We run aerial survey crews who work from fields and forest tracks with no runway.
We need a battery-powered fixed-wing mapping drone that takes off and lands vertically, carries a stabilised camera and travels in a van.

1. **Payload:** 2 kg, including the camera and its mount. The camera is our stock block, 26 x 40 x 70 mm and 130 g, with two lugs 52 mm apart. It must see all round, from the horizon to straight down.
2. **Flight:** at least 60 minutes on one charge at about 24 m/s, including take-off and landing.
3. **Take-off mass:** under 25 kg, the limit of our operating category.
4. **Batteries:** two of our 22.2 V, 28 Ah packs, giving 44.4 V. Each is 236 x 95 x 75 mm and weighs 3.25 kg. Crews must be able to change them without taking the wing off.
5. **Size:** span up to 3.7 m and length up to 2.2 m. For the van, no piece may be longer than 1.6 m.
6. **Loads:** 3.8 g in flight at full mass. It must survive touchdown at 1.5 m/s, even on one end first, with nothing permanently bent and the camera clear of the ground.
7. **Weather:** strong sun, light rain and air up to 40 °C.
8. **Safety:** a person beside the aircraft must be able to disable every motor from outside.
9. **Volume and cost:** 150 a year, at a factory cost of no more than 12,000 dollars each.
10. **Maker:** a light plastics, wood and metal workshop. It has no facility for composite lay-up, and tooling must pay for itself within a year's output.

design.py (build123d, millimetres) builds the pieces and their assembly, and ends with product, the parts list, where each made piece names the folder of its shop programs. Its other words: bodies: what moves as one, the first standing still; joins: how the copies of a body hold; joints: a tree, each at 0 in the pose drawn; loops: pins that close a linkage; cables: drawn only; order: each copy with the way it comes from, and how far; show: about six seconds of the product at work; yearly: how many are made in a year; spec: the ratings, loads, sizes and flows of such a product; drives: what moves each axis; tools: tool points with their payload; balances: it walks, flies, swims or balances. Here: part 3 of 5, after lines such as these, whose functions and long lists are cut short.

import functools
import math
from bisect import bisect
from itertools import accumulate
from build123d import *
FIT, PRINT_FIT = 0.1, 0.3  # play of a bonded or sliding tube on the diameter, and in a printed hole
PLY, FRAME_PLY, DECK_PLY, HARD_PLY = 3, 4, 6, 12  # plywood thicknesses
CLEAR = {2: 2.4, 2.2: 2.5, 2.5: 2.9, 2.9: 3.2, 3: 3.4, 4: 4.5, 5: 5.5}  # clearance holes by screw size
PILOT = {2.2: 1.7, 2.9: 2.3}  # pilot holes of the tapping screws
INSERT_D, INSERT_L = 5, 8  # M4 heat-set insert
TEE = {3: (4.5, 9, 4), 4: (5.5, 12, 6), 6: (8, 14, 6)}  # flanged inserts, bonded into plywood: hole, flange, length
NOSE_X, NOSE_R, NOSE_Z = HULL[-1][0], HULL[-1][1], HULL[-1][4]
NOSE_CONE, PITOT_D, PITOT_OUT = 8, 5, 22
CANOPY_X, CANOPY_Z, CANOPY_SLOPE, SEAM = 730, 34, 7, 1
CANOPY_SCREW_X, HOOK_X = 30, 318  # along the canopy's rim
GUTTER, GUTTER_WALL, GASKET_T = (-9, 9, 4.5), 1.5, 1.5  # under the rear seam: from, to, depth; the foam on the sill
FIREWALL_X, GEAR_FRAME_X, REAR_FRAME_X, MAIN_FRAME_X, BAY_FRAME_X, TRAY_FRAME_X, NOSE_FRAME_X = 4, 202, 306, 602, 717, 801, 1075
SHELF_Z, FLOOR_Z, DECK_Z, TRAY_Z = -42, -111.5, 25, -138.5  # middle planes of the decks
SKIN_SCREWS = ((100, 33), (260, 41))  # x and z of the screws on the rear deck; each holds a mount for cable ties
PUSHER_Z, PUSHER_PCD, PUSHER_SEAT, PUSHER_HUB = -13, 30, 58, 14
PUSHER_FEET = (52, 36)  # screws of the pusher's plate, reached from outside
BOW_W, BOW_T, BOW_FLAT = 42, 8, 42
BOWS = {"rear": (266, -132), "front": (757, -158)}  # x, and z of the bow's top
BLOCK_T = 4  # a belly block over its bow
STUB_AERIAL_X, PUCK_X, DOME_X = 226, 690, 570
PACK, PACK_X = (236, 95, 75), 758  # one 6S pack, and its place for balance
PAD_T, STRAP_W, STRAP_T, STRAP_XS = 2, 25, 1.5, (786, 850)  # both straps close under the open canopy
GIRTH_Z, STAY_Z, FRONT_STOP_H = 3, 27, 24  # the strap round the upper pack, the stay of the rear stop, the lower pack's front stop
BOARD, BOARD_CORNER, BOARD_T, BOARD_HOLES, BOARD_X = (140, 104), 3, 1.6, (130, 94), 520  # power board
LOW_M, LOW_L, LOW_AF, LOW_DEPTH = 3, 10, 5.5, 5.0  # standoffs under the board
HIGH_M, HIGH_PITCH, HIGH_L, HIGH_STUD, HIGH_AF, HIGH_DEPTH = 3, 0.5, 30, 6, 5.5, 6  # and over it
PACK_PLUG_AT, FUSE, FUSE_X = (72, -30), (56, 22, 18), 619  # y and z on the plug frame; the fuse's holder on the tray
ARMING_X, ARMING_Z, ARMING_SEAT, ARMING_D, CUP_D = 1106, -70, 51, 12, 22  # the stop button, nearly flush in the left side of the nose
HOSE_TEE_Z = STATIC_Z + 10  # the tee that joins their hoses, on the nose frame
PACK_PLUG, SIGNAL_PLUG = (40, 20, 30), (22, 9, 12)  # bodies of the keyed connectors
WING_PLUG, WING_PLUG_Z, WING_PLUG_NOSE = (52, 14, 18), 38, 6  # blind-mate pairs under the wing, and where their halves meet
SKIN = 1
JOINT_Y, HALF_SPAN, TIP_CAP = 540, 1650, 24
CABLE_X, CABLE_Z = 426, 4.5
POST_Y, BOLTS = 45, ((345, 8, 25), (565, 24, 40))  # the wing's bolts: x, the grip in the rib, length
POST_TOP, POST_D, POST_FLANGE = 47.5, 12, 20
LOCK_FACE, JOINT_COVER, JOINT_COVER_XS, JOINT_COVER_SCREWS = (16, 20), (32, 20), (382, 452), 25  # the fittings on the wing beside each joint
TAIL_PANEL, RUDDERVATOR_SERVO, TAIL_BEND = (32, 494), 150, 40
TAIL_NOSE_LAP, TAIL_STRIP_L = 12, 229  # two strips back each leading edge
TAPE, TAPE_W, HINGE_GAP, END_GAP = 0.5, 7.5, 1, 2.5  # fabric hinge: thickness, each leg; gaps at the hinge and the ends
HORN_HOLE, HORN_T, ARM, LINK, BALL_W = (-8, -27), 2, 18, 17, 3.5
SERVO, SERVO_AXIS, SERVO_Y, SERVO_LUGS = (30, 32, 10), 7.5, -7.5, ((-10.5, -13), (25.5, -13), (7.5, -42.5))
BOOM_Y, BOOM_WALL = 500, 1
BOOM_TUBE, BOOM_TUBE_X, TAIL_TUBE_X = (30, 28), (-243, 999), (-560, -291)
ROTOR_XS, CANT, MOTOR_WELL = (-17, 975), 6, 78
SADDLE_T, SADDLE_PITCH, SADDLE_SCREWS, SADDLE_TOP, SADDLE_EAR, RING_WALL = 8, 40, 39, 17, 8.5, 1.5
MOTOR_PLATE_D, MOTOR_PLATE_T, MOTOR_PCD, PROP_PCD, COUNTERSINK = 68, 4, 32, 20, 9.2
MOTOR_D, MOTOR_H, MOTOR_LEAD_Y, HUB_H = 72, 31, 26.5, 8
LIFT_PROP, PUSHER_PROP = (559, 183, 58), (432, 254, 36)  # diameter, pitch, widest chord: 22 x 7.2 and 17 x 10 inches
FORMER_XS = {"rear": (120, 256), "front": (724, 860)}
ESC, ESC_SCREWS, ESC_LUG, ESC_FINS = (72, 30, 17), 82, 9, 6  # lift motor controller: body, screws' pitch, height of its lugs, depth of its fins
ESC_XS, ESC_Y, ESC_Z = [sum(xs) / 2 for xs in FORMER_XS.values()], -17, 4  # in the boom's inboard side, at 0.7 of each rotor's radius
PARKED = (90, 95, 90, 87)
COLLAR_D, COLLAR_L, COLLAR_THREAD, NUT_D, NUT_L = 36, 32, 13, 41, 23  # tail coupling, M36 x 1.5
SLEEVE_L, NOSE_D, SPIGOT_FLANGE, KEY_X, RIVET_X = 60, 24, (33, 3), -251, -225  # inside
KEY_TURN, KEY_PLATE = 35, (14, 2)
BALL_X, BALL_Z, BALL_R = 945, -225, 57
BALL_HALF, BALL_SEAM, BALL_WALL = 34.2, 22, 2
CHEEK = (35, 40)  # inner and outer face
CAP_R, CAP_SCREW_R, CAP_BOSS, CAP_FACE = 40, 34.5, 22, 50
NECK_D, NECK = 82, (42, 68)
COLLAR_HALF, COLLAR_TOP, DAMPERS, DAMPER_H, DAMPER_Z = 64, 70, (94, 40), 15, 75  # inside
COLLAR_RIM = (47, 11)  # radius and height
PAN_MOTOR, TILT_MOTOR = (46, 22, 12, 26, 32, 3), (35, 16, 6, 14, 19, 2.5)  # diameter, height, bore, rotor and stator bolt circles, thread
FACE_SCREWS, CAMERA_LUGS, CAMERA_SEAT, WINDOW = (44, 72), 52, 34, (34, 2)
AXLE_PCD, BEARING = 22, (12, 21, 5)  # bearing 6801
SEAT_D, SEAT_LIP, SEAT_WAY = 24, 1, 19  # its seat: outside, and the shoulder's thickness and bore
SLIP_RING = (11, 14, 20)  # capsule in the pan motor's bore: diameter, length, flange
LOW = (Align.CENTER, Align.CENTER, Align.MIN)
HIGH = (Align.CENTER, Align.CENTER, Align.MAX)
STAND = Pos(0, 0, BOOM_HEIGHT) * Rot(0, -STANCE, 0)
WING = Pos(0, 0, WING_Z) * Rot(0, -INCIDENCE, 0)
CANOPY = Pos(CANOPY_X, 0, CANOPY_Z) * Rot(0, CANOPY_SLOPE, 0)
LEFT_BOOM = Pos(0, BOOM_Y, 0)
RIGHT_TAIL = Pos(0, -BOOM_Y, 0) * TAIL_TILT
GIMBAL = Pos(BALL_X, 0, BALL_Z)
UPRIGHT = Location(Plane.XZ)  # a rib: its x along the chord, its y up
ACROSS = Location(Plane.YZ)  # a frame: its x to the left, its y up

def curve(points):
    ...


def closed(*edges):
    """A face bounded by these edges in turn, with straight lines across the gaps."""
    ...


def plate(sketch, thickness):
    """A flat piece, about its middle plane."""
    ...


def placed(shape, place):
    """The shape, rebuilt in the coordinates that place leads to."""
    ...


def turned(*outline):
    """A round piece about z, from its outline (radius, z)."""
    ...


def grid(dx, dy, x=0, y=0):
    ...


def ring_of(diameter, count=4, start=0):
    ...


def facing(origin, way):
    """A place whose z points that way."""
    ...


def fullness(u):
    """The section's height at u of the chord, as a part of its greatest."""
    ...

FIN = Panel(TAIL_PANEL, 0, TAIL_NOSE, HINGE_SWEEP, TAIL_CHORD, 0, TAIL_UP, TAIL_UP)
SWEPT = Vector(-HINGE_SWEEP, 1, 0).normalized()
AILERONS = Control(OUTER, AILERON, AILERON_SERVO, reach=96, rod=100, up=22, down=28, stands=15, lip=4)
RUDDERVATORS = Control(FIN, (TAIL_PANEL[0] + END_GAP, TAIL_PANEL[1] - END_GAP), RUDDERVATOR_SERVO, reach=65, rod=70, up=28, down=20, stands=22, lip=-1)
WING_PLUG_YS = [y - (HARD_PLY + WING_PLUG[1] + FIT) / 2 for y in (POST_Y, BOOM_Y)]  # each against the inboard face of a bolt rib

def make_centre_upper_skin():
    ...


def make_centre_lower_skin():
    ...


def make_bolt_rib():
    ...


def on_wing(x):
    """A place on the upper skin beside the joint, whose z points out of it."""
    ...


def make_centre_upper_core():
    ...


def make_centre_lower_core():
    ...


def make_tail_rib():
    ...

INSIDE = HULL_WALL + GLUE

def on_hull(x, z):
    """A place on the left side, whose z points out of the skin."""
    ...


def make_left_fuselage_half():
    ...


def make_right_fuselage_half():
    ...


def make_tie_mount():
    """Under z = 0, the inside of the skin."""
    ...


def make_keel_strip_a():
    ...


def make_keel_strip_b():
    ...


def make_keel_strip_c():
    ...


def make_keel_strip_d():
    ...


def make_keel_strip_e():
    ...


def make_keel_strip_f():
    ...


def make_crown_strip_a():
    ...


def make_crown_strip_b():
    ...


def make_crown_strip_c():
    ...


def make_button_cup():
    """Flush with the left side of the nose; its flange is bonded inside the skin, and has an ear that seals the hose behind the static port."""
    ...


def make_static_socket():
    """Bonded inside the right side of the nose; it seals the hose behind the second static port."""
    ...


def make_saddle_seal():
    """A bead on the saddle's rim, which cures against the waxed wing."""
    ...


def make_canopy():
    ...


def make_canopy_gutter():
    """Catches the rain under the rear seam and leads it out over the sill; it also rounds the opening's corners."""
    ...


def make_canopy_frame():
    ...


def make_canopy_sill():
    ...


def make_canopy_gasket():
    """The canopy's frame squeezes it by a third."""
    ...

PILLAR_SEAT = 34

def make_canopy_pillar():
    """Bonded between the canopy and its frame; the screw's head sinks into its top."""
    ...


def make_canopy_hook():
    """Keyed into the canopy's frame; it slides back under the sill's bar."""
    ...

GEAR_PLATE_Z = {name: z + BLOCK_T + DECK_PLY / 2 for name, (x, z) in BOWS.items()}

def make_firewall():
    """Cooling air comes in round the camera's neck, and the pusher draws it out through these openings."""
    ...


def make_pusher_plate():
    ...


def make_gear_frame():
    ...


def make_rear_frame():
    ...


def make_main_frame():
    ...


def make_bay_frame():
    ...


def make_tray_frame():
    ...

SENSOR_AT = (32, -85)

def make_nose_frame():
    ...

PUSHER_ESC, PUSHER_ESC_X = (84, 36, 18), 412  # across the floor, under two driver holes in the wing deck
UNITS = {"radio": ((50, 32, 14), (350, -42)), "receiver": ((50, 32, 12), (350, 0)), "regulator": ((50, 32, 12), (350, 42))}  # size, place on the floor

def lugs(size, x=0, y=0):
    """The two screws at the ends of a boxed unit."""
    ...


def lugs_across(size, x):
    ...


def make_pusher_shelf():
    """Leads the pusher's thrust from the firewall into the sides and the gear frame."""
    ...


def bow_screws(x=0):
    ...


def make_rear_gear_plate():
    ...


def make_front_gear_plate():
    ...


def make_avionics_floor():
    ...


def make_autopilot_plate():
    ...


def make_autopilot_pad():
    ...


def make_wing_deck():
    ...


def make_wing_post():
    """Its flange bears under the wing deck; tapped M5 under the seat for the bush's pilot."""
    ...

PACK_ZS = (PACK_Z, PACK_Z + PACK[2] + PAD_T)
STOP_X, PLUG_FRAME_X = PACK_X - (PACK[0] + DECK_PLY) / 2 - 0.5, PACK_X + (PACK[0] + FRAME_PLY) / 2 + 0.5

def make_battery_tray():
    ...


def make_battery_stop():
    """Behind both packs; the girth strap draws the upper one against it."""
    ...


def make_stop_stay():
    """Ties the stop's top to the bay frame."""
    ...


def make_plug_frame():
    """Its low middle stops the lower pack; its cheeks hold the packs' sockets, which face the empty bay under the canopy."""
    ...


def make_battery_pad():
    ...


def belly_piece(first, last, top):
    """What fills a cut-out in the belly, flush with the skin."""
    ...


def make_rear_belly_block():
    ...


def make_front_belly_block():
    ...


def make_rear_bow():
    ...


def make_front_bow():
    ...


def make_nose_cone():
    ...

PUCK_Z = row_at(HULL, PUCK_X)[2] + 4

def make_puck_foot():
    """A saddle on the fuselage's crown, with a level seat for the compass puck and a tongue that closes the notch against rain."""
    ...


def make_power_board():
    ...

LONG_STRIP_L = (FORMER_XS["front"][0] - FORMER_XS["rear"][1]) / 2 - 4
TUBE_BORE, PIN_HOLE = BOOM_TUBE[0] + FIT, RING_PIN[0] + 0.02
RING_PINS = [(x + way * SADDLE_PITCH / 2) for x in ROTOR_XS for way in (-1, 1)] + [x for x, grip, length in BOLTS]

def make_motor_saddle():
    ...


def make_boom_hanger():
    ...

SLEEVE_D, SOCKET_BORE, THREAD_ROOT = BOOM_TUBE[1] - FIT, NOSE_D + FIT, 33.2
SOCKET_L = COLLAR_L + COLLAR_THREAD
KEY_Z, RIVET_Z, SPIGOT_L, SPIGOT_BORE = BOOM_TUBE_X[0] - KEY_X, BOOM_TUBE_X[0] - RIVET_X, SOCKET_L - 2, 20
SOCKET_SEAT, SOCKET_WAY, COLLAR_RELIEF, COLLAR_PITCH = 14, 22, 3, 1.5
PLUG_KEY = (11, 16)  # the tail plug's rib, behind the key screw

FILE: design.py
KEY_SLOT = (4.2, PLUG_KEY[1] - SOCKET_L + SPIGOT_L)  # width, and length to the centre of its end
NUT_LIP, NUT_BORE, NUT_RELIEF = 4, BOOM_TUBE[0] + 0.5, (COLLAR_D + 0.4, 4.15)
NUT_THREAD = NUT_L - NUT_LIP - NUT_RELIEF[1]
O_RING = (33, 2)  # lies in the thread's relief; the nut's mouth squeezes it by a fifth, which locks the nut


def socket_outline():
    """Outside, from the end that is bonded into the boom's tube."""
    s, c = SLEEVE_D / 2, COLLAR_D / 2
    return [(s - 0.5, -SLEEVE_L), (s, 0.5 - SLEEVE_L), (s, 0), (c - 0.5, 0), (c, 0.5), (c, COLLAR_L - COLLAR_RELIEF), (THREAD_ROOT / 2, COLLAR_L - COLLAR_RELIEF),
            (THREAD_ROOT / 2, COLLAR_L), (c, COLLAR_L), (c, SOCKET_L - 1.2), (c - 1.2, SOCKET_L)]


def socket_bore():
    """From the mouth to the shoulder that the connector stops on."""
    r = SOCKET_BORE / 2
    return [(r + 0.5, SOCKET_L), (r, SOCKET_L - 0.5), (r, -SOCKET_SEAT), (SOCKET_WAY / 2, -SOCKET_SEAT)]


def make_coupling_socket():
    with BuildPart() as socket:
        add(turned((SOCKET_WAY / 2, -SLEEVE_L), *socket_outline(), *socket_bore()))
        for z, d in ((KEY_Z, 4), (RIVET_Z, 3)):  # M4 for the key screw, M3 for the screw that pins the tube
            with Locations(Location((0, 0, z), (-90, 0, 0))):
                Cylinder(d / 2, COLLAR_D, align=LOW, mode=Mode.SUBTRACT)
    return socket.part

def spigot_outline():
    """Outside, from the nose to the end that is bonded into the tail's tube."""
    n, s, (flange, t) = NOSE_D / 2, SLEEVE_D / 2, SPIGOT_FLANGE
    return [(n - 0.8, -SPIGOT_L), (n, 0.8 - SPIGOT_L), (n, 0), (flange / 2, 0), (flange / 2, t), (s, t), (s, t + SLEEVE_L - 0.5), (s - 0.5, t + SLEEVE_L)]


def spigot_bore():
    t = SPIGOT_FLANGE[1]
    return [(NOSE_D / 2, t + SLEEVE_L), (NOSE_D / 2, t + 5), (SPIGOT_BORE / 2, t + 3)]


def make_coupling_spigot():
    with BuildPart() as spigot:
        add(turned((SPIGOT_BORE / 2, -SPIGOT_L), *spigot_outline(), *spigot_bore()))
        with BuildSketch(Plane.XZ):
            with Locations((0, -SPIGOT_L)):
                SlotCenterToCenter(2 * KEY_SLOT[1], KEY_SLOT[0], rotation=90)  # slides over the key screw
        extrude(amount=-NOSE_D, mode=Mode.SUBTRACT)
    return spigot.part


def nut_outline():
    r = NUT_D / 2
    return [(r - 0.8, 0), (r, 0.8), (r, NUT_L - 0.8), (r - 0.8, NUT_L)]


def nut_mouth():
    """From the lead-in for the O-ring to the start of the thread."""
    r = NUT_RELIEF[0] / 2
    return [(r + 0.4, 0), (r, 0.8), (r, COLLAR_RELIEF - r + COLLAR_D / 2), (COLLAR_D / 2, COLLAR_RELIEF)]


def make_coupling_nut():
    c, depth = COLLAR_D / 2, NUT_L - NUT_LIP
    return turned(*nut_mouth()[::-1], *nut_outline(), (NUT_BORE / 2, NUT_L), (NUT_BORE / 2, depth), (NUT_RELIEF[0] / 2, depth), (NUT_RELIEF[0] / 2, NUT_THREAD), (c, NUT_THREAD))


# ================================================================ camera ball, about its centre
GIMBAL_PLATE_Z, GIMBAL_PLATE_T = DAMPER_Z + DAMPER_H, 2
TILT_SEAT = CHEEK[0] - TILT_MOTOR[1]  # where the tilt motor's rotor meets the ball
CAP_SCREWS = ring_of(2 * CAP_SCREW_R, 6)


def sideways(y, x=0, z=0):
    """A place on the ball's side, whose z points outward."""
    return facing((x, y, z), (0, y, 0))


def make_gimbal_collar():
    with BuildPart() as collar:
        add(placed(belly_piece(BALL_X - COLLAR_HALF, BALL_X + COLLAR_HALF, BALL_Z + COLLAR_TOP), GIMBAL.inverse()))
        with Locations((0, 0, COLLAR_TOP - 1)):
            Cylinder(*COLLAR_RIM, align=LOW)  # stiffens the opening
        with Locations([(x, y, DAMPER_Z) for x, y in grid(*DAMPERS)]):
            Cylinder(12, COLLAR_RIM[1], align=LOW, mode=Mode.SUBTRACT)  # room for the damper to sway
            Cylinder(7, DAMPER_Z - COLLAR_TOP + 1, align=HIGH)
            Cylinder(INSERT_D / 2, 12, align=HIGH, mode=Mode.SUBTRACT)
        Cylinder(NECK_D / 2 + 2, 200, mode=Mode.SUBTRACT)
        fillet([edge for edge in collar.edges(Select.NEW).filter_by(GeomType.BSPLINE) if edge.center().Z < COLLAR_TOP], 0.6)
    return collar.part


def make_gimbal_plate():
    with BuildSketch() as deck:
        RectangleRounded(DAMPERS[0] + 16, DAMPERS[1] + 16, 8)
        Circle(PAN_MOTOR[2] / 2 + 1, mode=Mode.SUBTRACT)
        with Locations(grid(*DAMPERS)):
            Circle(CLEAR[4] / 2, mode=Mode.SUBTRACT)
        with Locations(ring_of(PAN_MOTOR[4], start=45)):
            Circle(CLEAR[3] / 2, mode=Mode.SUBTRACT)
    return plate(deck.sketch, GIMBAL_PLATE_T)


def make_yoke():
    inner, outer = CHEEK
    with BuildPart() as cheeks:
        with BuildSketch(Plane.XZ):
            Circle(math.sqrt(BALL_R**2 - outer**2))
            Rectangle(52, 53, align=(Align.CENTER, Align.MIN))
        extrude(amount=outer, both=True)
    with BuildPart() as yoke:
        with Locations((0, 0, NECK[0])):
            Cylinder(NECK_D / 2, NECK[1] - NECK[0], align=LOW)
        with BuildPart(mode=Mode.SUBTRACT):
            Sphere(BALL_R + 1.2, rotation=(90, 0, 0))
        add(cheeks.part - Solid.make_box(200, 2 * inner, 200, Plane((-100, -inner, -100))))
        with Locations((0, 0, NECK[1])):
            Box(8, 2 * outer - 2.6, 5, align=HIGH, mode=Mode.SUBTRACT)  # way for the leads, and on down each cheek
            with Locations((0, (inner + outer) / 2), (0, -(inner + outer) / 2)):
                Box(8, 2.4, NECK[1] - 18, align=HIGH, mode=Mode.SUBTRACT)
            with Locations((0, inner + 0.7), (0, -inner - 0.7)):
                Box(8, 6, 8, align=HIGH, mode=Mode.SUBTRACT)  # room for their bend
            with Locations(ring_of(PAN_MOTOR[3], start=45)):
                Cylinder(CLEAR[3] / 2, 20, align=HIGH, mode=Mode.SUBTRACT)
                with Locations((0, 0, -6)):
                    Cylinder(3.1, 20, align=HIGH, mode=Mode.SUBTRACT)
        for way in (1, -1):
            with Locations(sideways(way * outer)):
                with Locations((0, -way * 22)):
                    Box(8, 8, 2.5, align=HIGH, mode=Mode.SUBTRACT)
                with Locations(CAP_SCREWS):
                    Cylinder(PILOT[2.2] / 2, outer - inner, align=HIGH, mode=Mode.SUBTRACT)
                Cylinder((TILT_MOTOR[2] + 5 if way > 0 else BEARING[0] + 2.8) / 2, outer - inner, align=HIGH, mode=Mode.SUBTRACT)
                with Locations(ring_of(TILT_MOTOR[4], start=45) if way > 0 else ring_of(AXLE_PCD, start=45)):
                    Cylinder((CLEAR[2.5] if way > 0 else PILOT[2.2]) / 2, outer - inner, align=HIGH, mode=Mode.SUBTRACT)
    return yoke.part


CAP_SEAT = 2  # under the screws' heads


def make_side_cover():
    """On z = 0, the cheek's outer face."""
    with BuildPart() as cover:
        with Locations((0, 0, -CHEEK[1])):
            Sphere(BALL_R)
        Cylinder(CAP_R, CAP_FACE - CHEEK[1], align=LOW, mode=Mode.INTERSECT)
        Cylinder(CAP_BOSS, CAP_FACE - CHEEK[1] + 2, align=LOW)
        chamfer(cover.edges().group_by(Axis.Z)[-1], 1)
        Cone(28, 21, 7.5, align=LOW, mode=Mode.SUBTRACT)
        with Locations([(x, y, CAP_SEAT) for x, y in CAP_SCREWS]):
            Cylinder(2.3, 10, align=LOW, mode=Mode.SUBTRACT)
            Cylinder(CLEAR[2.2] / 2, 5, align=HIGH, mode=Mode.SUBTRACT)
    return cover.part


def ball_slice(radius, half):
    with BuildPart() as ball:
        Sphere(radius, rotation=(90, 0, 0))
        Box(200, 2 * half, 200, mode=Mode.INTERSECT)
    return ball.part


def make_ball_body():
    bulkhead = Plane.YZ.offset(BALL_SEAM)
    with BuildPart() as room:
        add(ball_slice(BALL_R - BALL_WALL, BALL_HALF - BALL_WALL))
        split(bisect_by=bulkhead.offset(-6), keep=Keep.BOTTOM)
        with Locations(sideways(TILT_SEAT - 2.5)):
            Cylinder(TILT_MOTOR[0] / 2 + 3, 30, align=LOW, mode=Mode.SUBTRACT)
        with Locations(sideways(BEARING[2] + SEAT_LIP + 2 - BALL_HALF)):
            Cylinder(SEAT_D / 2 + 2.5, 30, align=LOW, mode=Mode.SUBTRACT)
    with BuildPart() as body:
        add(ball_slice(BALL_R, BALL_HALF))
        split(bisect_by=bulkhead, keep=Keep.BOTTOM)
        add(room.part, mode=Mode.SUBTRACT)
        with BuildSketch(bulkhead):
            RectangleRounded(30, 62, 4)
        extrude(amount=-8, mode=Mode.SUBTRACT)
        with BuildSketch(bulkhead):
            with Locations(grid(*FACE_SCREWS)):
                Circle(PILOT[2.9] / 2)
        extrude(amount=-7, mode=Mode.SUBTRACT)
        with Locations(sideways(TILT_SEAT)):
            Cylinder(TILT_MOTOR[0] / 2 + 1, 30, align=LOW, mode=Mode.SUBTRACT)
            Cylinder(TILT_MOTOR[2] / 2, 6, mode=Mode.SUBTRACT)
            with Locations(ring_of(TILT_MOTOR[3], start=45)):
                Cylinder(CLEAR[2.5] / 2, 6, mode=Mode.SUBTRACT)
        with Locations(sideways(BEARING[2] + SEAT_LIP - BALL_HALF)):
            Cylinder((SEAT_D + PRINT_FIT) / 2, 10, align=LOW, mode=Mode.SUBTRACT)  # the bearing's seat is bonded in while the axle centres it
            Cylinder(SEAT_WAY / 2 + 0.5, 6, mode=Mode.SUBTRACT)
    return body.part


def seat_bore():
    """H7, from the mouth to the shoulder that the outer ring stops on."""
    r = (BEARING[1] + 0.01) / 2
    return [(r + 0.3, BEARING[2]), (r, BEARING[2] - 0.3), (r, 0), (SEAT_WAY / 2, 0)]


def make_bearing_seat():
    return turned((SEAT_WAY / 2, -SEAT_LIP), (SEAT_D / 2, -SEAT_LIP), (SEAT_D / 2, BEARING[2] - 0.3), (SEAT_D / 2 - 0.3, BEARING[2]), *seat_bore())


WINDOW_X = BALL_R - 4


def make_ball_face():
    seam = Plane.YZ.offset(BALL_SEAM)
    with BuildPart() as face:
        add(ball_slice(BALL_R, BALL_HALF))
        split(bisect_by=seam)
        chamfer(face.faces().sort_by(Axis.X)[0].edges(), 0.5)
        split(bisect_by=Plane.YZ.offset(WINDOW_X), keep=Keep.BOTTOM)
        with BuildSketch(seam):
            RectangleRounded(30, 62, 4)
        extrude(amount=CAMERA_SEAT - BALL_SEAM, mode=Mode.SUBTRACT)
        with Locations(facing((WINDOW_X, 0, 0), (1, 0, 0))):
            Cylinder(WINDOW[0] / 2 + 0.5, WINDOW[1], align=HIGH, mode=Mode.SUBTRACT)
            Cylinder(WINDOW[0] / 2 - 4.5, 30, align=HIGH, mode=Mode.SUBTRACT)
        with Locations([facing((CAMERA_SEAT, 0, way * CAMERA_LUGS / 2), (1, 0, 0)) for way in (1, -1)]):
            Cylinder(PILOT[2.2] / 2, 7, align=LOW, mode=Mode.SUBTRACT)
        with Locations([facing((BALL_SEAM + 3, y, z), (1, 0, 0)) for y, z in grid(*FACE_SCREWS)]):
            Cylinder(3.1, 30, align=LOW, mode=Mode.SUBTRACT)
            Cylinder(CLEAR[2.9] / 2, 4, align=HIGH, mode=Mode.SUBTRACT)
    return face.part


AXLE_FLANGE, AXLE_BORE, AXLE_BODY, AXLE_JOURNAL = (28, 2), 8, BEARING[0] + 2.5, BEARING[0] - 0.02


def axle_outline():
    """From the journal's end to the flange; z = 0 is the cheek's outer face."""
    shoulder = BALL_HALF - CHEEK[1]
    j, b = AXLE_JOURNAL / 2, AXLE_BODY / 2
    return [(j - 0.4, shoulder - BEARING[2]), (j, shoulder - BEARING[2] + 0.4), (j, shoulder), (b, shoulder), (b, 0), (AXLE_FLANGE[0] / 2, 0), (AXLE_FLANGE[0] / 2, AXLE_FLANGE[1])]


def make_tilt_axle():
    outline = axle_outline()
    with BuildPart() as axle:
        add(turned((AXLE_BORE / 2, outline[0][1]), *outline, (AXLE_BORE / 2, AXLE_FLANGE[1])))
        with Locations(ring_of(AXLE_PCD, start=45)):
            Cylinder(CLEAR[2.2] / 2, 6, mode=Mode.SUBTRACT)
    return axle.part


# ================================================================ bought parts
HEADS = {  # diameter, height and key of each head
    "ISO7380": {3: (5.7, 1.65, 2), 4: (7.6, 2.2, 2.5), 5: (9.5, 2.75, 3)},
    "ISO4762": {2: (3.8, 2, 1.5), 2.5: (4.5, 2.5, 2), 3: (5.5, 3, 2.5), 4: (7, 4, 3)},
    "ISO7045": {2: (4, 1.6, 0)},
    "TAPPING": {2.2: (4.2, 1.8, 0), 2.9: (5.5, 2.4, 0)},
}


def screw(kind, d, length):
    across, high, key = HEADS[kind][d]
    r, tip = across / 2, (0.8 if kind == "TAPPING" else 0.12) * d
    point = (0.1 if kind == "TAPPING" else 0.38) * d
    with BuildPart() as body:
        with BuildSketch(Plane.XZ):
            with BuildLine():
                shoulder = (r, {"ISO7380": 0.15, "ISO4762": 0.9}.get(kind, 0.5) * high)
                crown = (r * {"ISO7380": 0.45, "ISO4762": 0.92}.get(kind, 0.6), high)
                Polyline(crown, (0, high), (0, -length), (point, -length), (d / 2, tip - length), (d / 2, 0), (r, 0), shoulder)
                RadiusArc(shoulder, crown, -r)
            make_face()
        revolve(axis=Axis.Z)
        with BuildSketch(Plane.XY.offset(high)):
            if key:
                RegularPolygon(key / 2, 6, major_radius=False)
            else:
                Rectangle(d, d / 4)
                Rectangle(d / 4, d)
        extrude(amount=-0.6 * high, mode=Mode.SUBTRACT)
    return body.part


def make_motor_screw():
    with BuildPart() as body:
        add(turned((0, -8), (1.6, -8), (2, -7.6), (2, -2.48), (4.48, 0), (0, 0)))
        with BuildSketch():
            RegularPolygon(1.25, 6, major_radius=False)
        extrude(amount=-1.6, mode=Mode.SUBTRACT)
    return body.part


def tube(outside, bore, length):
    """From z = 0 to its length, with broken ends."""
    r = outside / 2
    return turned((bore / 2, 0), (r - 0.3, 0), (r, 0.3), (r, length - 0.3), (r - 0.3, length), (bore / 2, length))


def washer(bore, outside, thickness):
    return turned((bore / 2, 0), (outside / 2, 0), (outside / 2, thickness), (bore / 2, thickness))


def hexagon(flats, height, bore):
    with BuildPart() as body:
        with BuildSketch():
            RegularPolygon(flats / 2, 6, major_radius=False)
            Circle(bore / 2, mode=Mode.SUBTRACT)
        extrude(amount=height)
    return body.part


def make_low_standoff():
    up = (Align.CENTER, Align.CENTER, Align.MIN)
    with BuildPart() as standoff:
        Cylinder(0.59 * LOW_AF, LOW_L, align=up)
        chamfer(standoff.edges().filter_by(GeomType.CIRCLE), 0.08 * LOW_AF)  # turned ends, which cut the hexagon's corners
        with BuildSketch():
            RegularPolygon(LOW_AF / 2, 6, major_radius=False, rotation=30)
        extrude(amount=LOW_L, mode=Mode.INTERSECT)
        with Locations((0, 0, 0), (0, 0, LOW_L - LOW_DEPTH)):
            Cylinder(LOW_M / 2, LOW_DEPTH, align=up, mode=Mode.SUBTRACT)  # threads, at their major diameter
    return standoff.part


def make_high_standoff():
    up, down = (Align.CENTER, Align.CENTER, Align.MIN), (Align.CENTER, Align.CENTER, Align.MAX)
    with BuildPart() as standoff:
        Cylinder(0.59 * HIGH_AF, HIGH_L, align=up)
        chamfer(standoff.edges().filter_by(GeomType.CIRCLE), 0.08 * HIGH_AF)  # turned ends, which cut the hexagon's corners
        with BuildSketch():
            RegularPolygon(HIGH_AF / 2, 6, major_radius=False, rotation=30)
        extrude(amount=HIGH_L, mode=Mode.INTERSECT)
        with Locations((0, 0, HIGH_L)):
            Cylinder(HIGH_M / 2, HIGH_DEPTH, align=down, mode=Mode.SUBTRACT)  # female thread, at its major diameter
        Cylinder(HIGH_M / 2 - 0.65 * HIGH_PITCH, 1.5 * HIGH_PITCH, align=down)  # undercut
        with Locations((0, 0, -1.5 * HIGH_PITCH)):
            Cylinder(HIGH_M / 2, HIGH_STUD - 1.5 * HIGH_PITCH, align=down)  # stud
        chamfer(standoff.edges().group_by(Axis.Z)[0], 0.6 * HIGH_PITCH)
    return standoff.part


def lock_nut(d, flats, body, height):
    with BuildPart() as nut:
        add(hexagon(flats, body, d))
        add(turned((d / 2, body), (0.47 * flats, body), (0.4 * flats, height), (d / 2, height)))
    return nut.part


def flanged_insert(d):
    hole, flange, length = TEE[d]
    barrel = (hole - FIT) / 2
    return turned((d / 2, 1), (flange / 2, 1), (flange / 2, 0), (barrel, 0), (barrel, 1 - length), (d / 2, 1 - length))


def make_o_ring():
    with BuildPart() as ring:
        Torus(sum(O_RING) / 2, O_RING[1] / 2)
    return ring.part


def make_heat_set_insert():
    return turned((2, 0), (INSERT_D / 2, 0), (INSERT_D / 2, -INSERT_L), (2, -INSERT_L))


def make_thumb_screw():
    return turned((0, -16), (1.6, -16), (2, -15.6), (2, 0), (4, 0), (4, 13), (3.2, 14), (0, 14))


LEAD_SLOT_X = 385  # where the tail servo's lead enters the boom's tube


def make_boom_tube():
    """z runs aft from its front end, like the coupling's."""
    length = BOOM_TUBE_X[1] - BOOM_TUBE_X[0]
    with BuildPart() as body:
        add(tube(*BOOM_TUBE, length))
        with BuildSketch(Plane.XZ):
            with Locations((0, BOOM_TUBE_X[1] - RIVET_X)):
                Circle(CLEAR[3] / 2)
            with Locations((0, BOOM_TUBE_X[1] - LEAD_SLOT_X)):
                SlotOverall(22, 6, rotation=90)
        extrude(amount=-BOOM_TUBE[0], mode=Mode.SUBTRACT)
        with BuildSketch(Plane.XZ):
            with Locations([(0, BOOM_TUBE_X[1] - x) for x in RING_PINS]):
                Circle(PIN_HOLE / 2)
        extrude(amount=BOOM_TUBE[0], mode=Mode.SUBTRACT)
    return body.part


def outrunner_base(d, seat, shaft, pcd, outlet=0):
    with BuildPart() as base:
        Cylinder(d / 2 - 3, 5, align=LOW)
        Cylinder(10, seat - 9, align=LOW)  # the tube that holds both bearings
        if outlet:
            Box(outlet, 9, 5, align=(Align.MIN, Align.CENTER, Align.MIN))
        Cylinder(shaft / 2 + 0.05, seat, align=LOW, mode=Mode.SUBTRACT)
        with Locations(ring_of(pcd, start=45 if outlet else 0)):
            Cylinder(2, 5, align=LOW, mode=Mode.SUBTRACT)  # M4
    return base.part


def outrunner_windings(stator, seat, teeth):
    with BuildPart() as windings:
        with BuildSketch(Plane.XY.offset(7)):
            Circle(stator / 2)
            Circle(10, mode=Mode.SUBTRACT)
            with PolarLocations(stator * 0.42, teeth):
                Rectangle(stator * 0.22, 1.4, mode=Mode.SUBTRACT)
        extrude(amount=seat - 16)
    return windings.part


def outrunner_bell(d, stator, seat, shaft, stud, poles, screws=0):
    r, top = d / 2, seat - 4
    with BuildPart() as bell:
        add(turned((0, 0.5), (shaft / 2, 0.5), (shaft / 2, top - 4), (r - 2, top - 4), (r - 2, 5.5), (r, 5.5), (r, top - 1.5), (r - 1.5, top),
                   (14, top), (14, seat), (shaft / 2, seat), (shaft / 2, seat + stud - 0.6), (shaft / 2 - 0.6, seat + stud), (0, seat + stud)))
        with BuildSketch(Plane.XY.offset(8)):
            with PolarLocations((stator / 2 + 0.4 + r - 1.6) / 2, poles):
                Rectangle(r - 2 - stator / 2, 2.4 * stator / poles)  # magnets
        extrude(amount=seat - 18)
        with BuildSketch(Plane.XY.offset(top)):
            with PolarLocations((r + 11) / 2, 6):
                SlotOverall(r * 0.5, (r - 17) * 0.62, rotation=90)  # the spokes fan the windings
        extrude(amount=-4, mode=Mode.SUBTRACT)
        if screws:
            with Locations([(x, y, seat) for x, y in ring_of(screws, start=45)]):
                Cylinder(1.5, 6, align=HIGH, mode=Mode.SUBTRACT)  # M3
    return bell.part


def propeller(diameter, pitch, chord, hub, bore, hand, screws=0):
    """Two blades along x; hand 1 turns anticlockwise and pulls toward +z."""
    sections = []
    for part, width in ((0.04, 0.36), (0.1, 0.44), (0.18, 0.7), (0.28, 0.94), (0.4, 1), (0.55, 0.92), (0.7, 0.76), (0.84, 0.55), (0.94, 0.35), (1, 0.12)):
        r, c = part * diameter / 2, width * chord
        twist = min(math.atan(pitch / (2 * math.pi * r)), math.radians(24)) * min(part / 0.18, 1) ** 2
        thick = max(0.8 * hub[1] * (1 - part) ** 4, 0.055 * c, 0.8)

        def on_blade(u, side):
            s, t = (0.42 - u) * c, 0.16 * c * u * (1 - u) * min(part / 0.18, 1) + side * thick / 2 * (0.88 * fullness(u) + 0.12 * math.sqrt(u))
            return r, hand * (s * math.cos(twist) - t * math.sin(twist)), hub[1] / 2 + s * math.sin(twist) + t * math.cos(twist) + 5 * part**2

        us = [(k / 6) ** 2 for k in range(7)]
        sections.append(closed(curve([on_blade(u, 1) for u in us]), curve([on_blade(u, -1) for u in us[::-1]])))
    with BuildPart() as blade:
        loft(sections)
    with BuildPart() as body:
        Cylinder(hub[0] / 2, hub[1], align=LOW)
        with PolarLocations(0, 2):
            add(blade.part)
        Cylinder(bore / 2, 3 * hub[1], mode=Mode.SUBTRACT)
        if screws:
            with Locations(ring_of(screws, start=45)):
                Cylinder(3.1 / 2, 3 * hub[1], mode=Mode.SUBTRACT)
    return body.part


def make_propeller_plate():
    with BuildPart() as disc:
        Cylinder(14, 2, align=LOW)
        with Locations(ring_of(PROP_PCD, start=45)):
            Hole(3.2 / 2)
    return disc.part


def make_lift_controller():
    """In the rotor's wash its 80 cm2 of fins shed 25 W at a rise of 45 K."""
    length, width, height = ESC
    with BuildPart() as esc:
        Box(length, width, height, align=LOW)
        with BuildSketch(Plane.XY.offset(ESC_LUG)):
            SlotOverall(ESC_SCREWS + 8, 8)
            with GridLocations(ESC_SCREWS, 0, 2, 1):
                Circle(CLEAR[2.9] / 2, mode=Mode.SUBTRACT)
        extrude(amount=2)
        with Locations((0, 0, height)):
            with GridLocations(4.4, 0, 16, 1):
                Box(3, width, ESC_FINS, align=HIGH, mode=Mode.SUBTRACT)
    return esc.part


def boxed_unit(size, fins=0):
    """A cased unit with a lug at each end and a keyed socket in its lid."""
    with BuildPart() as unit:
        Box(*size, align=LOW)
        fillet(unit.edges().filter_by(Axis.Z), 2)
        with BuildSketch():
            SlotOverall(size[0] + 16, 8)
            with Locations(lugs(size)):
                Circle(CLEAR[3] / 2, mode=Mode.SUBTRACT)
        extrude(amount=2)
        with Locations((0, 0, size[2])):
            if fins:
                with GridLocations(0, 4, 1, fins):
                    Box(size[0], 2.4, 6, align=HIGH, mode=Mode.SUBTRACT)
            else:
                with Locations((-size[0] / 2 + 6, 0)):
                    Box(4, 10, 4, align=HIGH, mode=Mode.SUBTRACT)
    return unit.part


AUTOPILOT, AIRSPEED, GIMBAL_DRIVER, GIMBAL_DRIVER_X = (94, 44, 14), (26, 18, 9), (24, 26, 8), 33


def make_autopilot():
    with BuildPart() as unit:
        Box(*AUTOPILOT, align=LOW)
        Box(38, 38, 30, align=LOW)  # the heated sensor module
        chamfer(unit.edges().filter_by(Axis.Z), 2)
        with Locations((-33, 0, AUTOPILOT[2]), (33, 0, AUTOPILOT[2])):
            with GridLocations(8, 18, 3, 2):
                Box(4, 12, 4, align=HIGH, mode=Mode.SUBTRACT)  # keyed sockets
    return unit.part


def rounded_box(size, radius):
    with BuildPart() as unit:
        Box(*size, align=LOW)
        fillet(unit.edges(), radius)
    return unit.part


def make_strap():
    low, high = TRAY_Z - PLY / 2, PACK_ZS[1] + PACK[2]
    with BuildSketch() as loop:
        with Locations((0, (low + high) / 2)):
            RectangleRounded(PACK[1] + 2 * STRAP_T, high - low + 2 * STRAP_T, STRAP_T)
            Rectangle(PACK[1], high - low, mode=Mode.SUBTRACT)
    return plate(loop.sketch, STRAP_W)


def make_girth_strap():
    """Round the upper pack and the stop behind it, over the other two straps; it closes on the pack's front."""
    first, last = STOP_X - DECK_PLY / 2, PACK_X + PACK[0] / 2
    with BuildSketch() as loop:
        for margin, mode in ((2 * STRAP_T, Mode.ADD), (0, Mode.SUBTRACT)):
            with Locations(((first + last) / 2, 0)):
                Rectangle(last - first + margin, PACK[1] + margin, mode=mode)
            with Locations([(x, 0) for x in STRAP_XS]):
                Rectangle(STRAP_W + margin, PACK[1] + 2 * STRAP_T + margin, mode=mode)
    return plate(loop.sketch, STRAP_W)


def connector(size, plug):
    """Half of a keyed pair; they meet on z = 0, the socket below and the plug above."""
    way = 1 if plug else -1
    with BuildPart() as half:
        Box(*size, align=LOW if plug else HIGH)
        with Locations((0, 0, way * 7)):
            Box(size[0] + 5, size[1] + 4, 2)
        with BuildSketch():
            Rectangle(size[0] - 4, size[1] - 4)
            chamfer(vertices().group_by(Axis.X)[0], 1.5)
        extrude(amount=-5, mode=Mode.ADD if plug else Mode.SUBTRACT)
    return half.part


def wing_connector(plug):
    """As connector(), without flanges; the plug's tapered nose finds the socket before the contacts meet."""
    play = 0 if plug else PRINT_FIT
    with BuildPart() as half:
        Box(*WING_PLUG, align=LOW if plug else HIGH)
        with BuildSketch():
            Rectangle(WING_PLUG[0] - 4 + play, WING_PLUG[1] - 4 + play)
            chamfer(vertices().group_by(Axis.X)[0], 2)
        extrude(amount=-WING_PLUG_NOSE - play, mode=Mode.ADD if plug else Mode.SUBTRACT)
        if plug:
            chamfer(half.edges().group_by(Axis.Z)[0], 1)
    return half.part


def d_shape(radius, first, last):
    """A round with the flat that keys the tail's connector."""
    with BuildPart() as key:
        with Locations((0, 0, first)):
            Cylinder(radius, last - first, align=LOW)
        split(bisect_by=Plane.XZ.offset(radius - 1.5), keep=Keep.BOTTOM)
    return key.part


def make_tail_socket():
    r, cavity = (SOCKET_BORE - FIT) / 2, d_shape(7.6, -7, 1)
    with BuildPart() as socket:
        add(turned((0, -SOCKET_SEAT), (r, -SOCKET_SEAT), (r, 1), (0, 1)))
        add(cavity, mode=Mode.SUBTRACT)
    return socket.part


def make_tail_plug():
    r, nose = (SPIGOT_BORE - FIT) / 2, d_shape(7.5, -6, 14)
    with BuildPart() as plug:
        add(nose)
        chamfer(plug.edges().group_by(Axis.Z)[0], 0.5)
        add(turned((0, 14), (r, 14), (r, 28), (0, 28)))
        with Locations((0, 0, PLUG_KEY[0])):
            Box(KEY_SLOT[0] - 2 * FIT, NOSE_D / 2 - 0.5, PLUG_KEY[1] - PLUG_KEY[0], align=(Align.CENTER, Align.MIN, Align.MIN))  # lies in the spigot's slot
    return plug.part


def make_key_plate():
    """On z = 0, the top of the collar, whose axis runs along y."""
    size, thickness = KEY_PLATE
    with BuildPart() as saddle:
        with Locations((0, 0, thickness)):
            Box(size, size, 2 * thickness, align=HIGH)
        fillet(saddle.edges().filter_by(Axis.Z), 2)
        Hole(4.3 / 2)
        with Locations((0, 0, -COLLAR_D / 2)):
            Cylinder(COLLAR_D / 2, 2 * size, rotation=(90, 0, 0), mode=Mode.SUBTRACT)
    return saddle.part


def make_arming_button():
    return turned((0, -18), (6, -18), (6, 0), (7.5, 0), (7, 2), (4.5, 2), (4.5, 4), (0, 4))


def domed(radius, wall, height, foot=None):
    with BuildPart() as body:
        with BuildSketch(Plane.XZ):
            with BuildLine():
                Polyline((0, height), (0, 0), (foot or radius, 0), (radius, wall))
                Spline((radius, wall), (0, height), tangents=((0, 1), (-1, 0)), tangent_scalars=(0.8, 1.2))
            make_face()
        revolve(axis=Axis.Z)
    return body.part


def make_tail_lamp():
    with BuildPart() as lamp:
        add(domed(5, 1, 5))
        Cylinder(3, 1.2, align=HIGH)
    return lamp.part


def make_rod_aerial():
    return turned((0, -1.6), (3, -1.6), (3, 0), (5, 0), (5, 12), (2.8, 16), (2.3, 141), (1.5, 143), (0, 143))


def make_stub_aerial():
    return turned((0, -14), (3, -14), (3, 0), (4.5, 0), (4.5, 10), (3.5, 12), (3.5, 51), (2.5, 53), (0, 53))


PITOT_IN = 26  # the probe's end inside the nose


def make_pitot():
    """Its bore takes the total pressure."""
    r, tip = PITOT_D / 2, NOSE_CONE + PITOT_OUT
    return turned((0.8, -PITOT_IN), (r, -PITOT_IN), (r, tip - 2), (1.2, tip), (0.8, tip))


def make_hose_tee():
    """Its foot on z = 0; a static port's hose at each end, and the sensor's on top."""
    with BuildPart() as tee:
        Box(14, 6, 6, align=LOW)
        Cylinder(2.5, 10, align=LOW)
        with Locations((0, 0, 3)):
            Cylinder(0.8, 20, rotation=(0, 90, 0), mode=Mode.SUBTRACT)
            Cylinder(0.6, 20, align=LOW, mode=Mode.SUBTRACT)
    return tee.part


def make_servo_case():
    with BuildPart() as case:
        with BuildSketch():
            with Locations((-SERVO_AXIS, SERVO_Y)):
                RectangleRounded(*SERVO[:2], 1.5, align=(Align.MIN, Align.MAX))
            with Locations(list(SERVO_LUGS)):
                Circle(3.4)
                Circle(1, mode=Mode.SUBTRACT)  # M2
        extrude(amount=SERVO[2] / 2, both=True)
        with Locations(Location((0, SERVO_Y, 0), (90, 0, 0))):
            Cylinder(2.55, 4, align=LOW, mode=Mode.SUBTRACT)
    return case.part


def make_servo_arm():
    with BuildPart() as arm:
        with BuildSketch(Plane.XZ.offset(BALL_W)):
            Circle(4)
            Polygon((-4, 0), (-2.6, -ARM), (2.6, -ARM), (4, 0), align=None)
            with Locations((0, -ARM)):
                Circle(2.6)
                Circle(1, mode=Mode.SUBTRACT)  # M2
        extrude(amount=2)
        with BuildSketch(Plane.XZ.offset(BALL_W)):
            Circle(2.5)  # 25-tooth spline
        extrude(amount=7.5)
    return arm.part


def make_link_eye():
    with BuildPart() as link:
        Cylinder(3.4, 3, rotation=(90, 0, 0))
        add(turned((0, 2.6), (1.4, 2.6), (2.2, 7), (2.2, LINK), (1, LINK), (1, 8), (0, 8)))
        Sphere(2.43, rotation=(90, 0, 0), mode=Mode.SUBTRACT)
    return link.part


def make_link_ball():
    with BuildPart() as ball:
        Sphere(2.4)
        with Locations((0, 0, 2.5)):
            Cylinder(1.6, 2.5 + BALL_W, align=HIGH)
        Hole(1)
    return ball.part


def gimbal_rotor(d, high, bore, rotor_pcd, stator_pcd, thread):
    """Its face on z = 0."""
    with BuildPart() as rotor:
        add(turned((bore / 2, 0), (d / 2 - 0.6, 0), (d / 2, 0.6), (d / 2, high - 5.5), (d / 2 - 3, high - 5.5), (d / 2 - 3, 5), (bore / 2 + 1, 5), (bore / 2 + 1, high - 0.5), (bore / 2, high - 0.5)))
        with Locations(ring_of(rotor_pcd, start=45)):
            Cylinder(thread / 2, 4.6, align=LOW, mode=Mode.SUBTRACT)
    return rotor.part


def gimbal_stator(d, high, bore, rotor_pcd, stator_pcd, thread):
    with BuildPart() as stator:
        add(turned((bore / 2 + 1.05, 5.2), (d / 2 - 3.4, 5.2), (d / 2 - 3.4, high - 5), (d / 2, high - 5), (d / 2, high), (bore / 2 + 1.05, high)))
        with Locations([(x, y, high) for x, y in ring_of(stator_pcd, start=45)]):
            Cylinder(thread / 2, 4.6, align=HIGH, mode=Mode.SUBTRACT)
    return stator.part


def make_damper():
    """A thin silicone ball between two end plates: the gimbal's 0.55 kg on four of them swings at 19 Hz, a quarter of the rotors' speed."""
    r = DAMPER_H / 2
    with BuildPart() as mount:
        with BuildSketch(Plane.XZ):
            with BuildLine():
                Polyline((4.5, DAMPER_H - 1.5), (6, DAMPER_H - 1.5), (6, DAMPER_H), (2, DAMPER_H), (2, DAMPER_H - 5), (0, DAMPER_H - 5), (0, -8), (2, -8), (2, 0), (6, 0), (6, 1.5), (4.5, 1.5))
                ThreePointArc((4.5, 1.5), (r, r), (4.5, DAMPER_H - 1.5))
            make_face()
        revolve(axis=Axis.Z)
    return mount.part


def make_slip_ring_stator():
    """Its flange on z = 0."""
    d, length, flange = SLIP_RING
    return turned((0, 2), (flange / 2, 2), (flange / 2, 0), (d / 2, 0), (d / 2, -length), (2.55, -length), (2.55, -2), (0, -2))


def make_slip_ring_rotor():
    r, end = (PAN_MOTOR[2] - FIT) / 2, -SLIP_RING[1] - 1
    return turned((0, -2.1), (2.5, -2.1), (2.5, end), (r, end), (r, end - 3), (r - 0.5, end - 3.5), (0, end - 3.5))


CAMERA = (70, 26, 40)


def make_camera():
    """Its lugs' face on z = 0, the lens toward +z."""
    with BuildPart() as camera:
        Box(CAMERA[1], CAMERA[2], CAMERA[0], align=HIGH)
        chamfer(camera.edges().filter_by(Axis.Z), 2)
        with BuildSketch():
            SlotOverall(CAMERA_LUGS + 8, 10, rotation=90)
            with Locations((0, CAMERA_LUGS / 2), (0, -CAMERA_LUGS / 2)):
                Circle(CLEAR[2.2] / 2, mode=Mode.SUBTRACT)
        extrude(amount=-2)
        add(turned((0, 0), (12, 0), (12, 15), (10, 15), (9, 13.5), (0, 14.5)))
    return camera.part


# ================================================================ places
def other(place, symmetric="y"):
    """The same place on the other side, for a piece that is symmetric across that axis of its own, or mirrored across y."""
    plane = Plane(place)
    origin, x_dir, z_dir = (Vector(v.X, -v.Y, v.Z) for v in (plane.origin, plane.x_dir, plane.z_dir))
    return Location(Plane(origin, x_dir=-x_dir if symmetric == "x" else x_dir, z_dir=-z_dir if symmetric == "z" else z_dir))


def both(*places, symmetric="y"):
    """Those places on the standing aircraft, then their like on the other side."""
    return [STAND * p for p in places] + [STAND * other(p, symmetric) for p in places]


def on_controls(what, symmetric="y"):
    """Left aileron, right aileron, right ruddervator, left ruddervator."""
    return [p for panel, control in ((WING, AILERONS), (RIGHT_TAIL, RUDDERVATORS)) for p in both(*(panel * q for q in control.places()[what]), symmetric=symmetric)]


def rib_at(y, panel=WING):
    return panel * Pos(0, y, 0) * UPRIGHT


def spar_at(spar, y):
    return WING * facing((spar[0], y, spar[1]), (0, 1, 0))


def frame_at(x):
    return STAND * Pos(x, 0, 0) * ACROSS


def deck_at(z, x=0, y=0):
    return STAND * Pos(x, y, z)


FLIP = Rot(180, 0, 0)
CANTED = [LEFT_BOOM * Pos(x, 0, 0) * Rot(-CANT, 0, 0) for x in ROTOR_XS]  # rear and front, on the tube's axis
MOTOR_Z = SADDLE_TOP + MOTOR_PLATE_T
ROTORS = both(*(p * Pos(0, 0, MOTOR_Z) for p in CANTED))  # left rear, left front, right rear, right front
BELLS = [p * Rot(0, 0, turn) for p, turn in zip(ROTORS, PARKED)]
HUBS = [p * Pos(0, 0, MOTOR_H) for p in BELLS]
PUSHER_X = FIREWALL_X - DECK_PLY / 2 - MOTOR_PLATE_T
PUSHER = STAND * facing((PUSHER_X, 0, PUSHER_Z), (-1, 0, 0))
COUPLING = LEFT_BOOM * Rot(-KEY_TURN, 0, 0) * Location(Plane((BOOM_TUBE_X[0], 0, 0), x_dir=(0, -1, 0), z_dir=(-1, 0, 0)))
NOSE = STAND * facing((NOSE_X, 0, NOSE_Z), (1, 0, 0))
BALL = STAND * GIMBAL
LID = STAND * CANOPY
FLOOR_TOP = FLOOR_Z + PLY / 2
BOARD_Z = FLOOR_TOP + LOW_L
AUTOPILOT_DECK = BOARD_Z + BOARD_T + HIGH_L
AUTOPILOT_Z = AUTOPILOT_DECK + PLY + 4
STACK = grid(*BOARD_HOLES, BOARD_X)
MAIN_FACE = PLUG_FRAME_X - FRAME_PLY / 2 + 6
PACK_PAIRS = both(facing((MAIN_FACE, *PACK_PLUG_AT), (1, 0, 0)) * Rot(0, 0, 90), symmetric="x")  # plus is the pole at the key: below on the left, above on the right
WING_PAIRS = both(Pos(CABLE_X, WING_PLUG_YS[0], WING_PLUG_Z)) + both(Pos(CABLE_X, WING_PLUG_YS[1], WING_PLUG_Z) * FLIP)  # the sockets are on the live side
SIGNAL_PAIRS = both(spar_at((CABLE_X, CABLE_Z), JOINT_Y))
BUSH_SEATS = [both(*(Pos(x, y, POST_TOP + grip) for y in (POST_Y, BOOM_Y))) for x, grip, length in BOLTS]  # rear and front

COVER_SEATS = both(*(WING * on_wing(x) * Pos(0, 0, -SKIN - 0.25) for x in JOINT_COVER_XS))  # flat ledges under the curved skin
SKIN_SEATS = both(*(on_hull(*at) for at in SKIN_SCREWS))
SADDLES = [p * Pos(way * SADDLE_PITCH / 2, 0, 0) * ACROSS for p in CANTED for way in (-1, 1)]
HANGERS = [LEFT_BOOM * Pos(x, 0, 0) * ACROSS for x, grip, length in BOLTS]
ESC_SEATS = both(*(LEFT_BOOM * facing((x, ESC_Y, ESC_Z), (0, -1, 0)) for x in ESC_XS))
LONG_STRIPS = [LEFT_BOOM * Pos(x + way * (LONG_STRIP_L / 2 + PLY), 0, 0) * Rot(0, 0, turn)
               for x, way in ((FORMER_XS["rear"][1], 1), (FORMER_XS["front"][0], -1)) for turn in (0, 180)]
NOSE_STRIPS = [RIGHT_TAIL * Location(Plane((FIN.nose(y), y, 0), x_dir=(SWEPT.Y, -SWEPT.X, 0), z_dir=(0, 0, 1)))
               for y in (sum(TAIL_PANEL) / 2 + way * (TAIL_STRIP_L + 1) / 2 for way in (-1, 1))]
KEY_SEAT = COUPLING * facing((0, COLLAR_D / 2, KEY_Z), (0, 1, 0))
SILL = LID * Pos(0, 0, -SEAM)
SENSOR = STAND * facing((NOSE_FRAME_X - FRAME_PLY / 2, *SENSOR_AT), (-1, 0, 0)) * Rot(0, 0, 90)
HOSE_TEE = facing((NOSE_FRAME_X + FRAME_PLY / 2, 0, HOSE_TEE_Z), (1, 0, 0))
CAMERA_PLACE = BALL * facing((CAMERA_SEAT, 0, 0), (1, 0, 0))
UNIT_LUGS = [deck_at(FLOOR_TOP, *spot) for size, at in UNITS.values() for spot in lugs(size, *at)]
UNIT_LUGS += [deck_at(FLOOR_TOP, *spot) for spot in lugs_across(PUSHER_ESC, PUSHER_ESC_X)] + [deck_at(TRAY_Z + PLY / 2, *spot) for spot in lugs_across(FUSE, FUSE_X)]
DOME_SHELF_Z = 10
TOP_SKIN = Pos(0, 0, (TAPE + SKIN) / 2)


if __name__ == "__main__":
    tail_rib, bolt_rib, saddle, hanger = make_tail_rib(), make_bolt_rib(), make_motor_saddle(), make_boom_hanger()
    m2x6, m2x8, m25x6, m25x8 = screw("ISO7045", 2, 6), screw("ISO4762", 2, 8), screw("ISO4762", 2.5, 6), screw("ISO4762", 2.5, 8)
    m3x4, m3x6, m3x10, m3x12, m3x14 = screw("ISO7380", 3, 4), screw("ISO7380", 3, 6), screw("ISO4762", 3, 10), screw("ISO4762", 3, 12), screw("ISO7380", 3, 14)
    m4x6, m4x10, m4x12, m4x20 = (screw("ISO7380", 4, length) for length in (6, 10, 12, 20))
    rear_bolt, front_bolt = (screw("ISO7380", 5, length) for x, grip, length in BOLTS)
    motor_screw, insert = make_motor_screw(), flanged_insert(4)
    st22x65, st29x95 = screw("TAPPING", 2.2, 6.5), screw("TAPPING", 2.9, 9.5)
    lift_base, lift_windings = outrunner_base(MOTOR_D, MOTOR_H, 6, MOTOR_PCD), outrunner_windings(62, MOTOR_H, 24)
    lift_bell = outrunner_bell(MOTOR_D, 62, MOTOR_H, 6, 5, 28, PROP_PCD)
    anticlockwise, clockwise = (propeller(*LIFT_PROP, (30, HUB_H), 6.05, hand, PROP_PCD) for hand in (1, -1))

    def each(places, piece):
        return [place * piece for place in places]

    assembly = Compound(children=[
        STAND * make_left_fuselage_half(),  # Left fuselage half-1
        STAND * make_right_fuselage_half(),  # Right fuselage half-1
        STAND * make_keel_strip_a(),  # Keel strip A-1
        STAND * make_keel_strip_b(),  # Keel strip B-1
        STAND * make_keel_strip_c(),  # Keel strip C-1
        STAND * make_keel_strip_d(),  # Keel strip D-1
        STAND * make_keel_strip_e(),  # Keel strip E-1
        STAND * make_keel_strip_f(),  # Keel strip F-1
        STAND * make_crown_strip_a(),  # Crown strip A-1
        STAND * make_crown_strip_b(),  # Crown strip B-1
        STAND * make_crown_strip_c(),  # Crown strip C-1
        *each([p * Pos(0, 0, -INSIDE) for p in SKIN_SEATS], make_tie_mount()),  # Tie mount
        *each(SKIN_SEATS, st29x95),  # Skin screw
        STAND * make_saddle_seal(),  # Saddle seal-1
        frame_at(FIREWALL_X) * make_firewall(),  # Firewall-1
        frame_at(GEAR_FRAME_X) * make_gear_frame(),  # Gear frame-1
        frame_at(REAR_FRAME_X) * make_rear_frame(),  # Rear frame-1
        frame_at(MAIN_FRAME_X) * make_main_frame(),  # Main frame-1
        frame_at(BAY_FRAME_X) * make_bay_frame(),  # Bay frame-1
        frame_at(TRAY_FRAME_X) * make_tray_frame(),  # Tray frame-1
        frame_at(NOSE_FRAME_X) * make_nose_frame(),  # Nose frame-1
        deck_at(SHELF_Z) * make_pusher_shelf(),  # Pusher shelf-1
        deck_at(GEAR_PLATE_Z["rear"]) * make_rear_gear_plate(),  # Rear gear plate-1
        deck_at(GEAR_PLATE_Z["front"]) * make_front_gear_plate(),  # Front gear plate-1
        deck_at(FLOOR_Z) * make_avionics_floor(),  # Avionics floor-1
        deck_at(DECK_Z) * make_wing_deck(),  # Wing deck-1
        deck_at(TRAY_Z) * make_battery_tray(),  # Battery tray-1
        frame_at(STOP_X) * make_battery_stop(),  # Battery stop-1
        deck_at(STAY_Z) * make_stop_stay(),  # Stop stay-1
        frame_at(PLUG_FRAME_X) * make_plug_frame(),  # Plug frame-1
        *each([deck_at(z - PAD_T / 2, PACK_X) for z in PACK_ZS], make_battery_pad()),  # Battery pad
        *each([deck_at(z, PACK_X) for z in PACK_ZS], rounded_box(PACK, 4)),  # Battery
        *each([frame_at(x) for x in STRAP_XS], make_strap()),  # Strap
        deck_at(GIRTH_Z) * make_girth_strap(),  # Girth strap-1
        *each(both(*(Pos(x, POST_Y, POST_TOP) for x, grip, length in BOLTS)), make_wing_post()),  # Wing post
        STAND * make_rear_belly_block(),  # Rear belly block-1
        STAND * make_front_belly_block(),  # Front belly block-1
        deck_at(BOWS["rear"][1], BOWS["rear"][0]) * make_rear_bow(),  # Rear bow-1
        deck_at(BOWS["front"][1], BOWS["front"][0]) * make_front_bow(),  # Front bow-1
        *each([deck_at(z - BOW_T, *at) * FLIP for x, z in BOWS.values() for at in bow_screws(x)], m4x20),  # Bow screw
        *each([deck_at(z + BLOCK_T + DECK_PLY, *at) for x, z in BOWS.values() for at in bow_screws(x)], insert),  # Flanged insert
        *each([PUSHER * Pos(x, y, -MOTOR_PLATE_T - DECK_PLY) * FLIP for x, y in grid(*PUSHER_FEET)], insert),  # Flanged insert
        SILL * Pos(CANOPY_SCREW_X, 0, -DECK_PLY) * FLIP * insert,  # Flanged insert-13
        SILL * Pos(0, 0, -DECK_PLY / 2) * make_canopy_sill(),  # Canopy sill-1
        SILL * Pos(0, 0, GASKET_T / 2) * make_canopy_gasket(),  # Canopy gasket-1
        LID * make_canopy_gutter(),  # Canopy gutter-1
        LID * make_canopy(),  # Canopy-1
        LID * Pos(0, 0, PLY / 2) * make_canopy_frame(),  # Canopy frame-1
        LID * Pos(HOOK_X, 0, 0) * make_canopy_hook(),  # Canopy hook-1
        LID * make_canopy_pillar(),  # Canopy pillar-1
        LID * Pos(CANOPY_SCREW_X, 0, PLY + PILLAR_SEAT) * screw("ISO4762", 4, 45),  # Canopy screw-1
        NOSE * make_nose_cone(),  # Nose cone-1
        NOSE * make_pitot(),  # Pitot tube-1
        SENSOR * rounded_box(AIRSPEED, 1),  # Airspeed sensor-1
        STAND * HOSE_TEE * make_hose_tee(),  # Hose tee-1
        STAND * make_puck_foot(),  # Puck foot-1
        deck_at(PUCK_Z, PUCK_X) * domed(35, 10, 18, 26),  # Compass puck-1
        deck_at(BOWS["rear"][1] + 1, STUB_AERIAL_X) * FLIP * make_stub_aerial(),  # Stub aerial-1
        deck_at(GEAR_PLATE_Z["rear"] + DECK_PLY / 2, STUB_AERIAL_X) * flanged_insert(6),  # Aerial nut-1
        STAND * make_button_cup(),  # Button cup-1
        STAND * make_static_socket(),  # Static socket-1
        STAND * facing((ARMING_X, ARMING_SEAT, ARMING_Z), (0, 1, 0)) * make_arming_button(),  # Arming button-1
        *each(PACK_PAIRS, connector(PACK_PLUG, False)),  # Pack socket
        *each(PACK_PAIRS, connector(PACK_PLUG, True)),  # Pack plug
        *each(WING_PAIRS, wing_connector(False)),  # Wing socket
        *each(WING_PAIRS, wing_connector(True)),  # Wing plug
        *each(SIGNAL_PAIRS, connector(SIGNAL_PLUG, False)),  # Signal socket
        *each(SIGNAL_PAIRS, connector(SIGNAL_PLUG, True)),  # Signal plug
        *each([deck_at(FLOOR_TOP, *at) for at in STACK], make_low_standoff()),  # Low standoff
        deck_at(BOARD_Z, BOARD_X) * make_power_board(),  # Power board-1
        *each([deck_at(BOARD_Z + BOARD_T, *at) for at in STACK], make_high_standoff()),  # High standoff
        deck_at(AUTOPILOT_DECK + PLY / 2, BOARD_X) * make_autopilot_plate(),  # Autopilot plate-1
        *each([deck_at(FLOOR_TOP - PLY, *at) * FLIP for at in STACK] + [deck_at(AUTOPILOT_DECK + PLY, *at) for at in STACK], m3x6),  # Stack screw
        deck_at(AUTOPILOT_Z - 2, BOARD_X) * make_autopilot_pad(),  # Autopilot pad-1
        deck_at(AUTOPILOT_Z, BOARD_X) * make_autopilot(),  # Autopilot-1
        deck_at(FLOOR_TOP, *UNITS["radio"][1]) * boxed_unit(UNITS["radio"][0]),  # Radio-1
        deck_at(FLOOR_TOP, *UNITS["receiver"][1]) * boxed_unit(UNITS["receiver"][0]),  # Satellite receiver-1
        deck_at(FLOOR_TOP, *UNITS["regulator"][1]) * boxed_unit(UNITS["regulator"][0], fins=7),  # Servo regulator-1
        deck_at(FLOOR_TOP, PUSHER_ESC_X) * Rot(0, 0, 90) * boxed_unit(PUSHER_ESC, fins=8),  # Pusher controller-1
        deck_at(TRAY_Z + PLY / 2, FUSE_X) * Rot(0, 0, 90) * boxed_unit(FUSE),  # Main fuse-1
        *each([p * Pos(0, 0, 2) for p in UNIT_LUGS], m3x6),  # Unit screw
        *each([p * Pos(0, 0, -PLY) * FLIP for p in UNIT_LUGS], flanged_insert(3)),  # Unit insert
        PUSHER * outrunner_base(50, PUSHER_SEAT, 8, PUSHER_PCD, 34),  # Pusher base-1
        PUSHER * outrunner_windings(41, PUSHER_SEAT, 12),  # Pusher windings-1
        PUSHER * outrunner_bell(50, 41, PUSHER_SEAT, 8, 28, 14),  # Pusher bell-1
        PUSHER * Pos(0, 0, -MOTOR_PLATE_T / 2) * make_pusher_plate(),  # Pusher plate-1
        *each([PUSHER * Pos(x, y, 0.12 - MOTOR_PLATE_T) * FLIP for x, y in ring_of(PUSHER_PCD, start=45)], motor_screw),  # Pusher screw
        *each([PUSHER * Pos(x, y) for x, y in grid(*PUSHER_FEET)], m4x12),  # Firewall screw
        PUSHER * Pos(0, 0, PUSHER_SEAT + PUSHER_HUB) * FLIP * propeller(*PUSHER_PROP, (28, PUSHER_HUB), 8.05, 1),  # Pusher propeller-1
        PUSHER * Pos(0, 0, PUSHER_SEAT + PUSHER_HUB) * washer(8.4, 16, 1.6),  # Propeller washer-1
        PUSHER * Pos(0, 0, PUSHER_SEAT + PUSHER_HUB + 1.6) * lock_nut(8, 13, 6.8, 9.2),  # Propeller nut-1
        STAND * WING * make_centre_upper_skin(),  # Centre upper skin-1
        STAND * WING * make_centre_lower_skin(),  # Centre lower skin-1
        *each(both(WING * Pos(0, (POST_Y + BOOM_Y) / 2, 0)), make_centre_upper_core()),  # Centre upper core
        *each(both(WING * Pos(0, (POST_Y + BOOM_Y) / 2, 0)), make_centre_lower_core()),  # Centre lower core
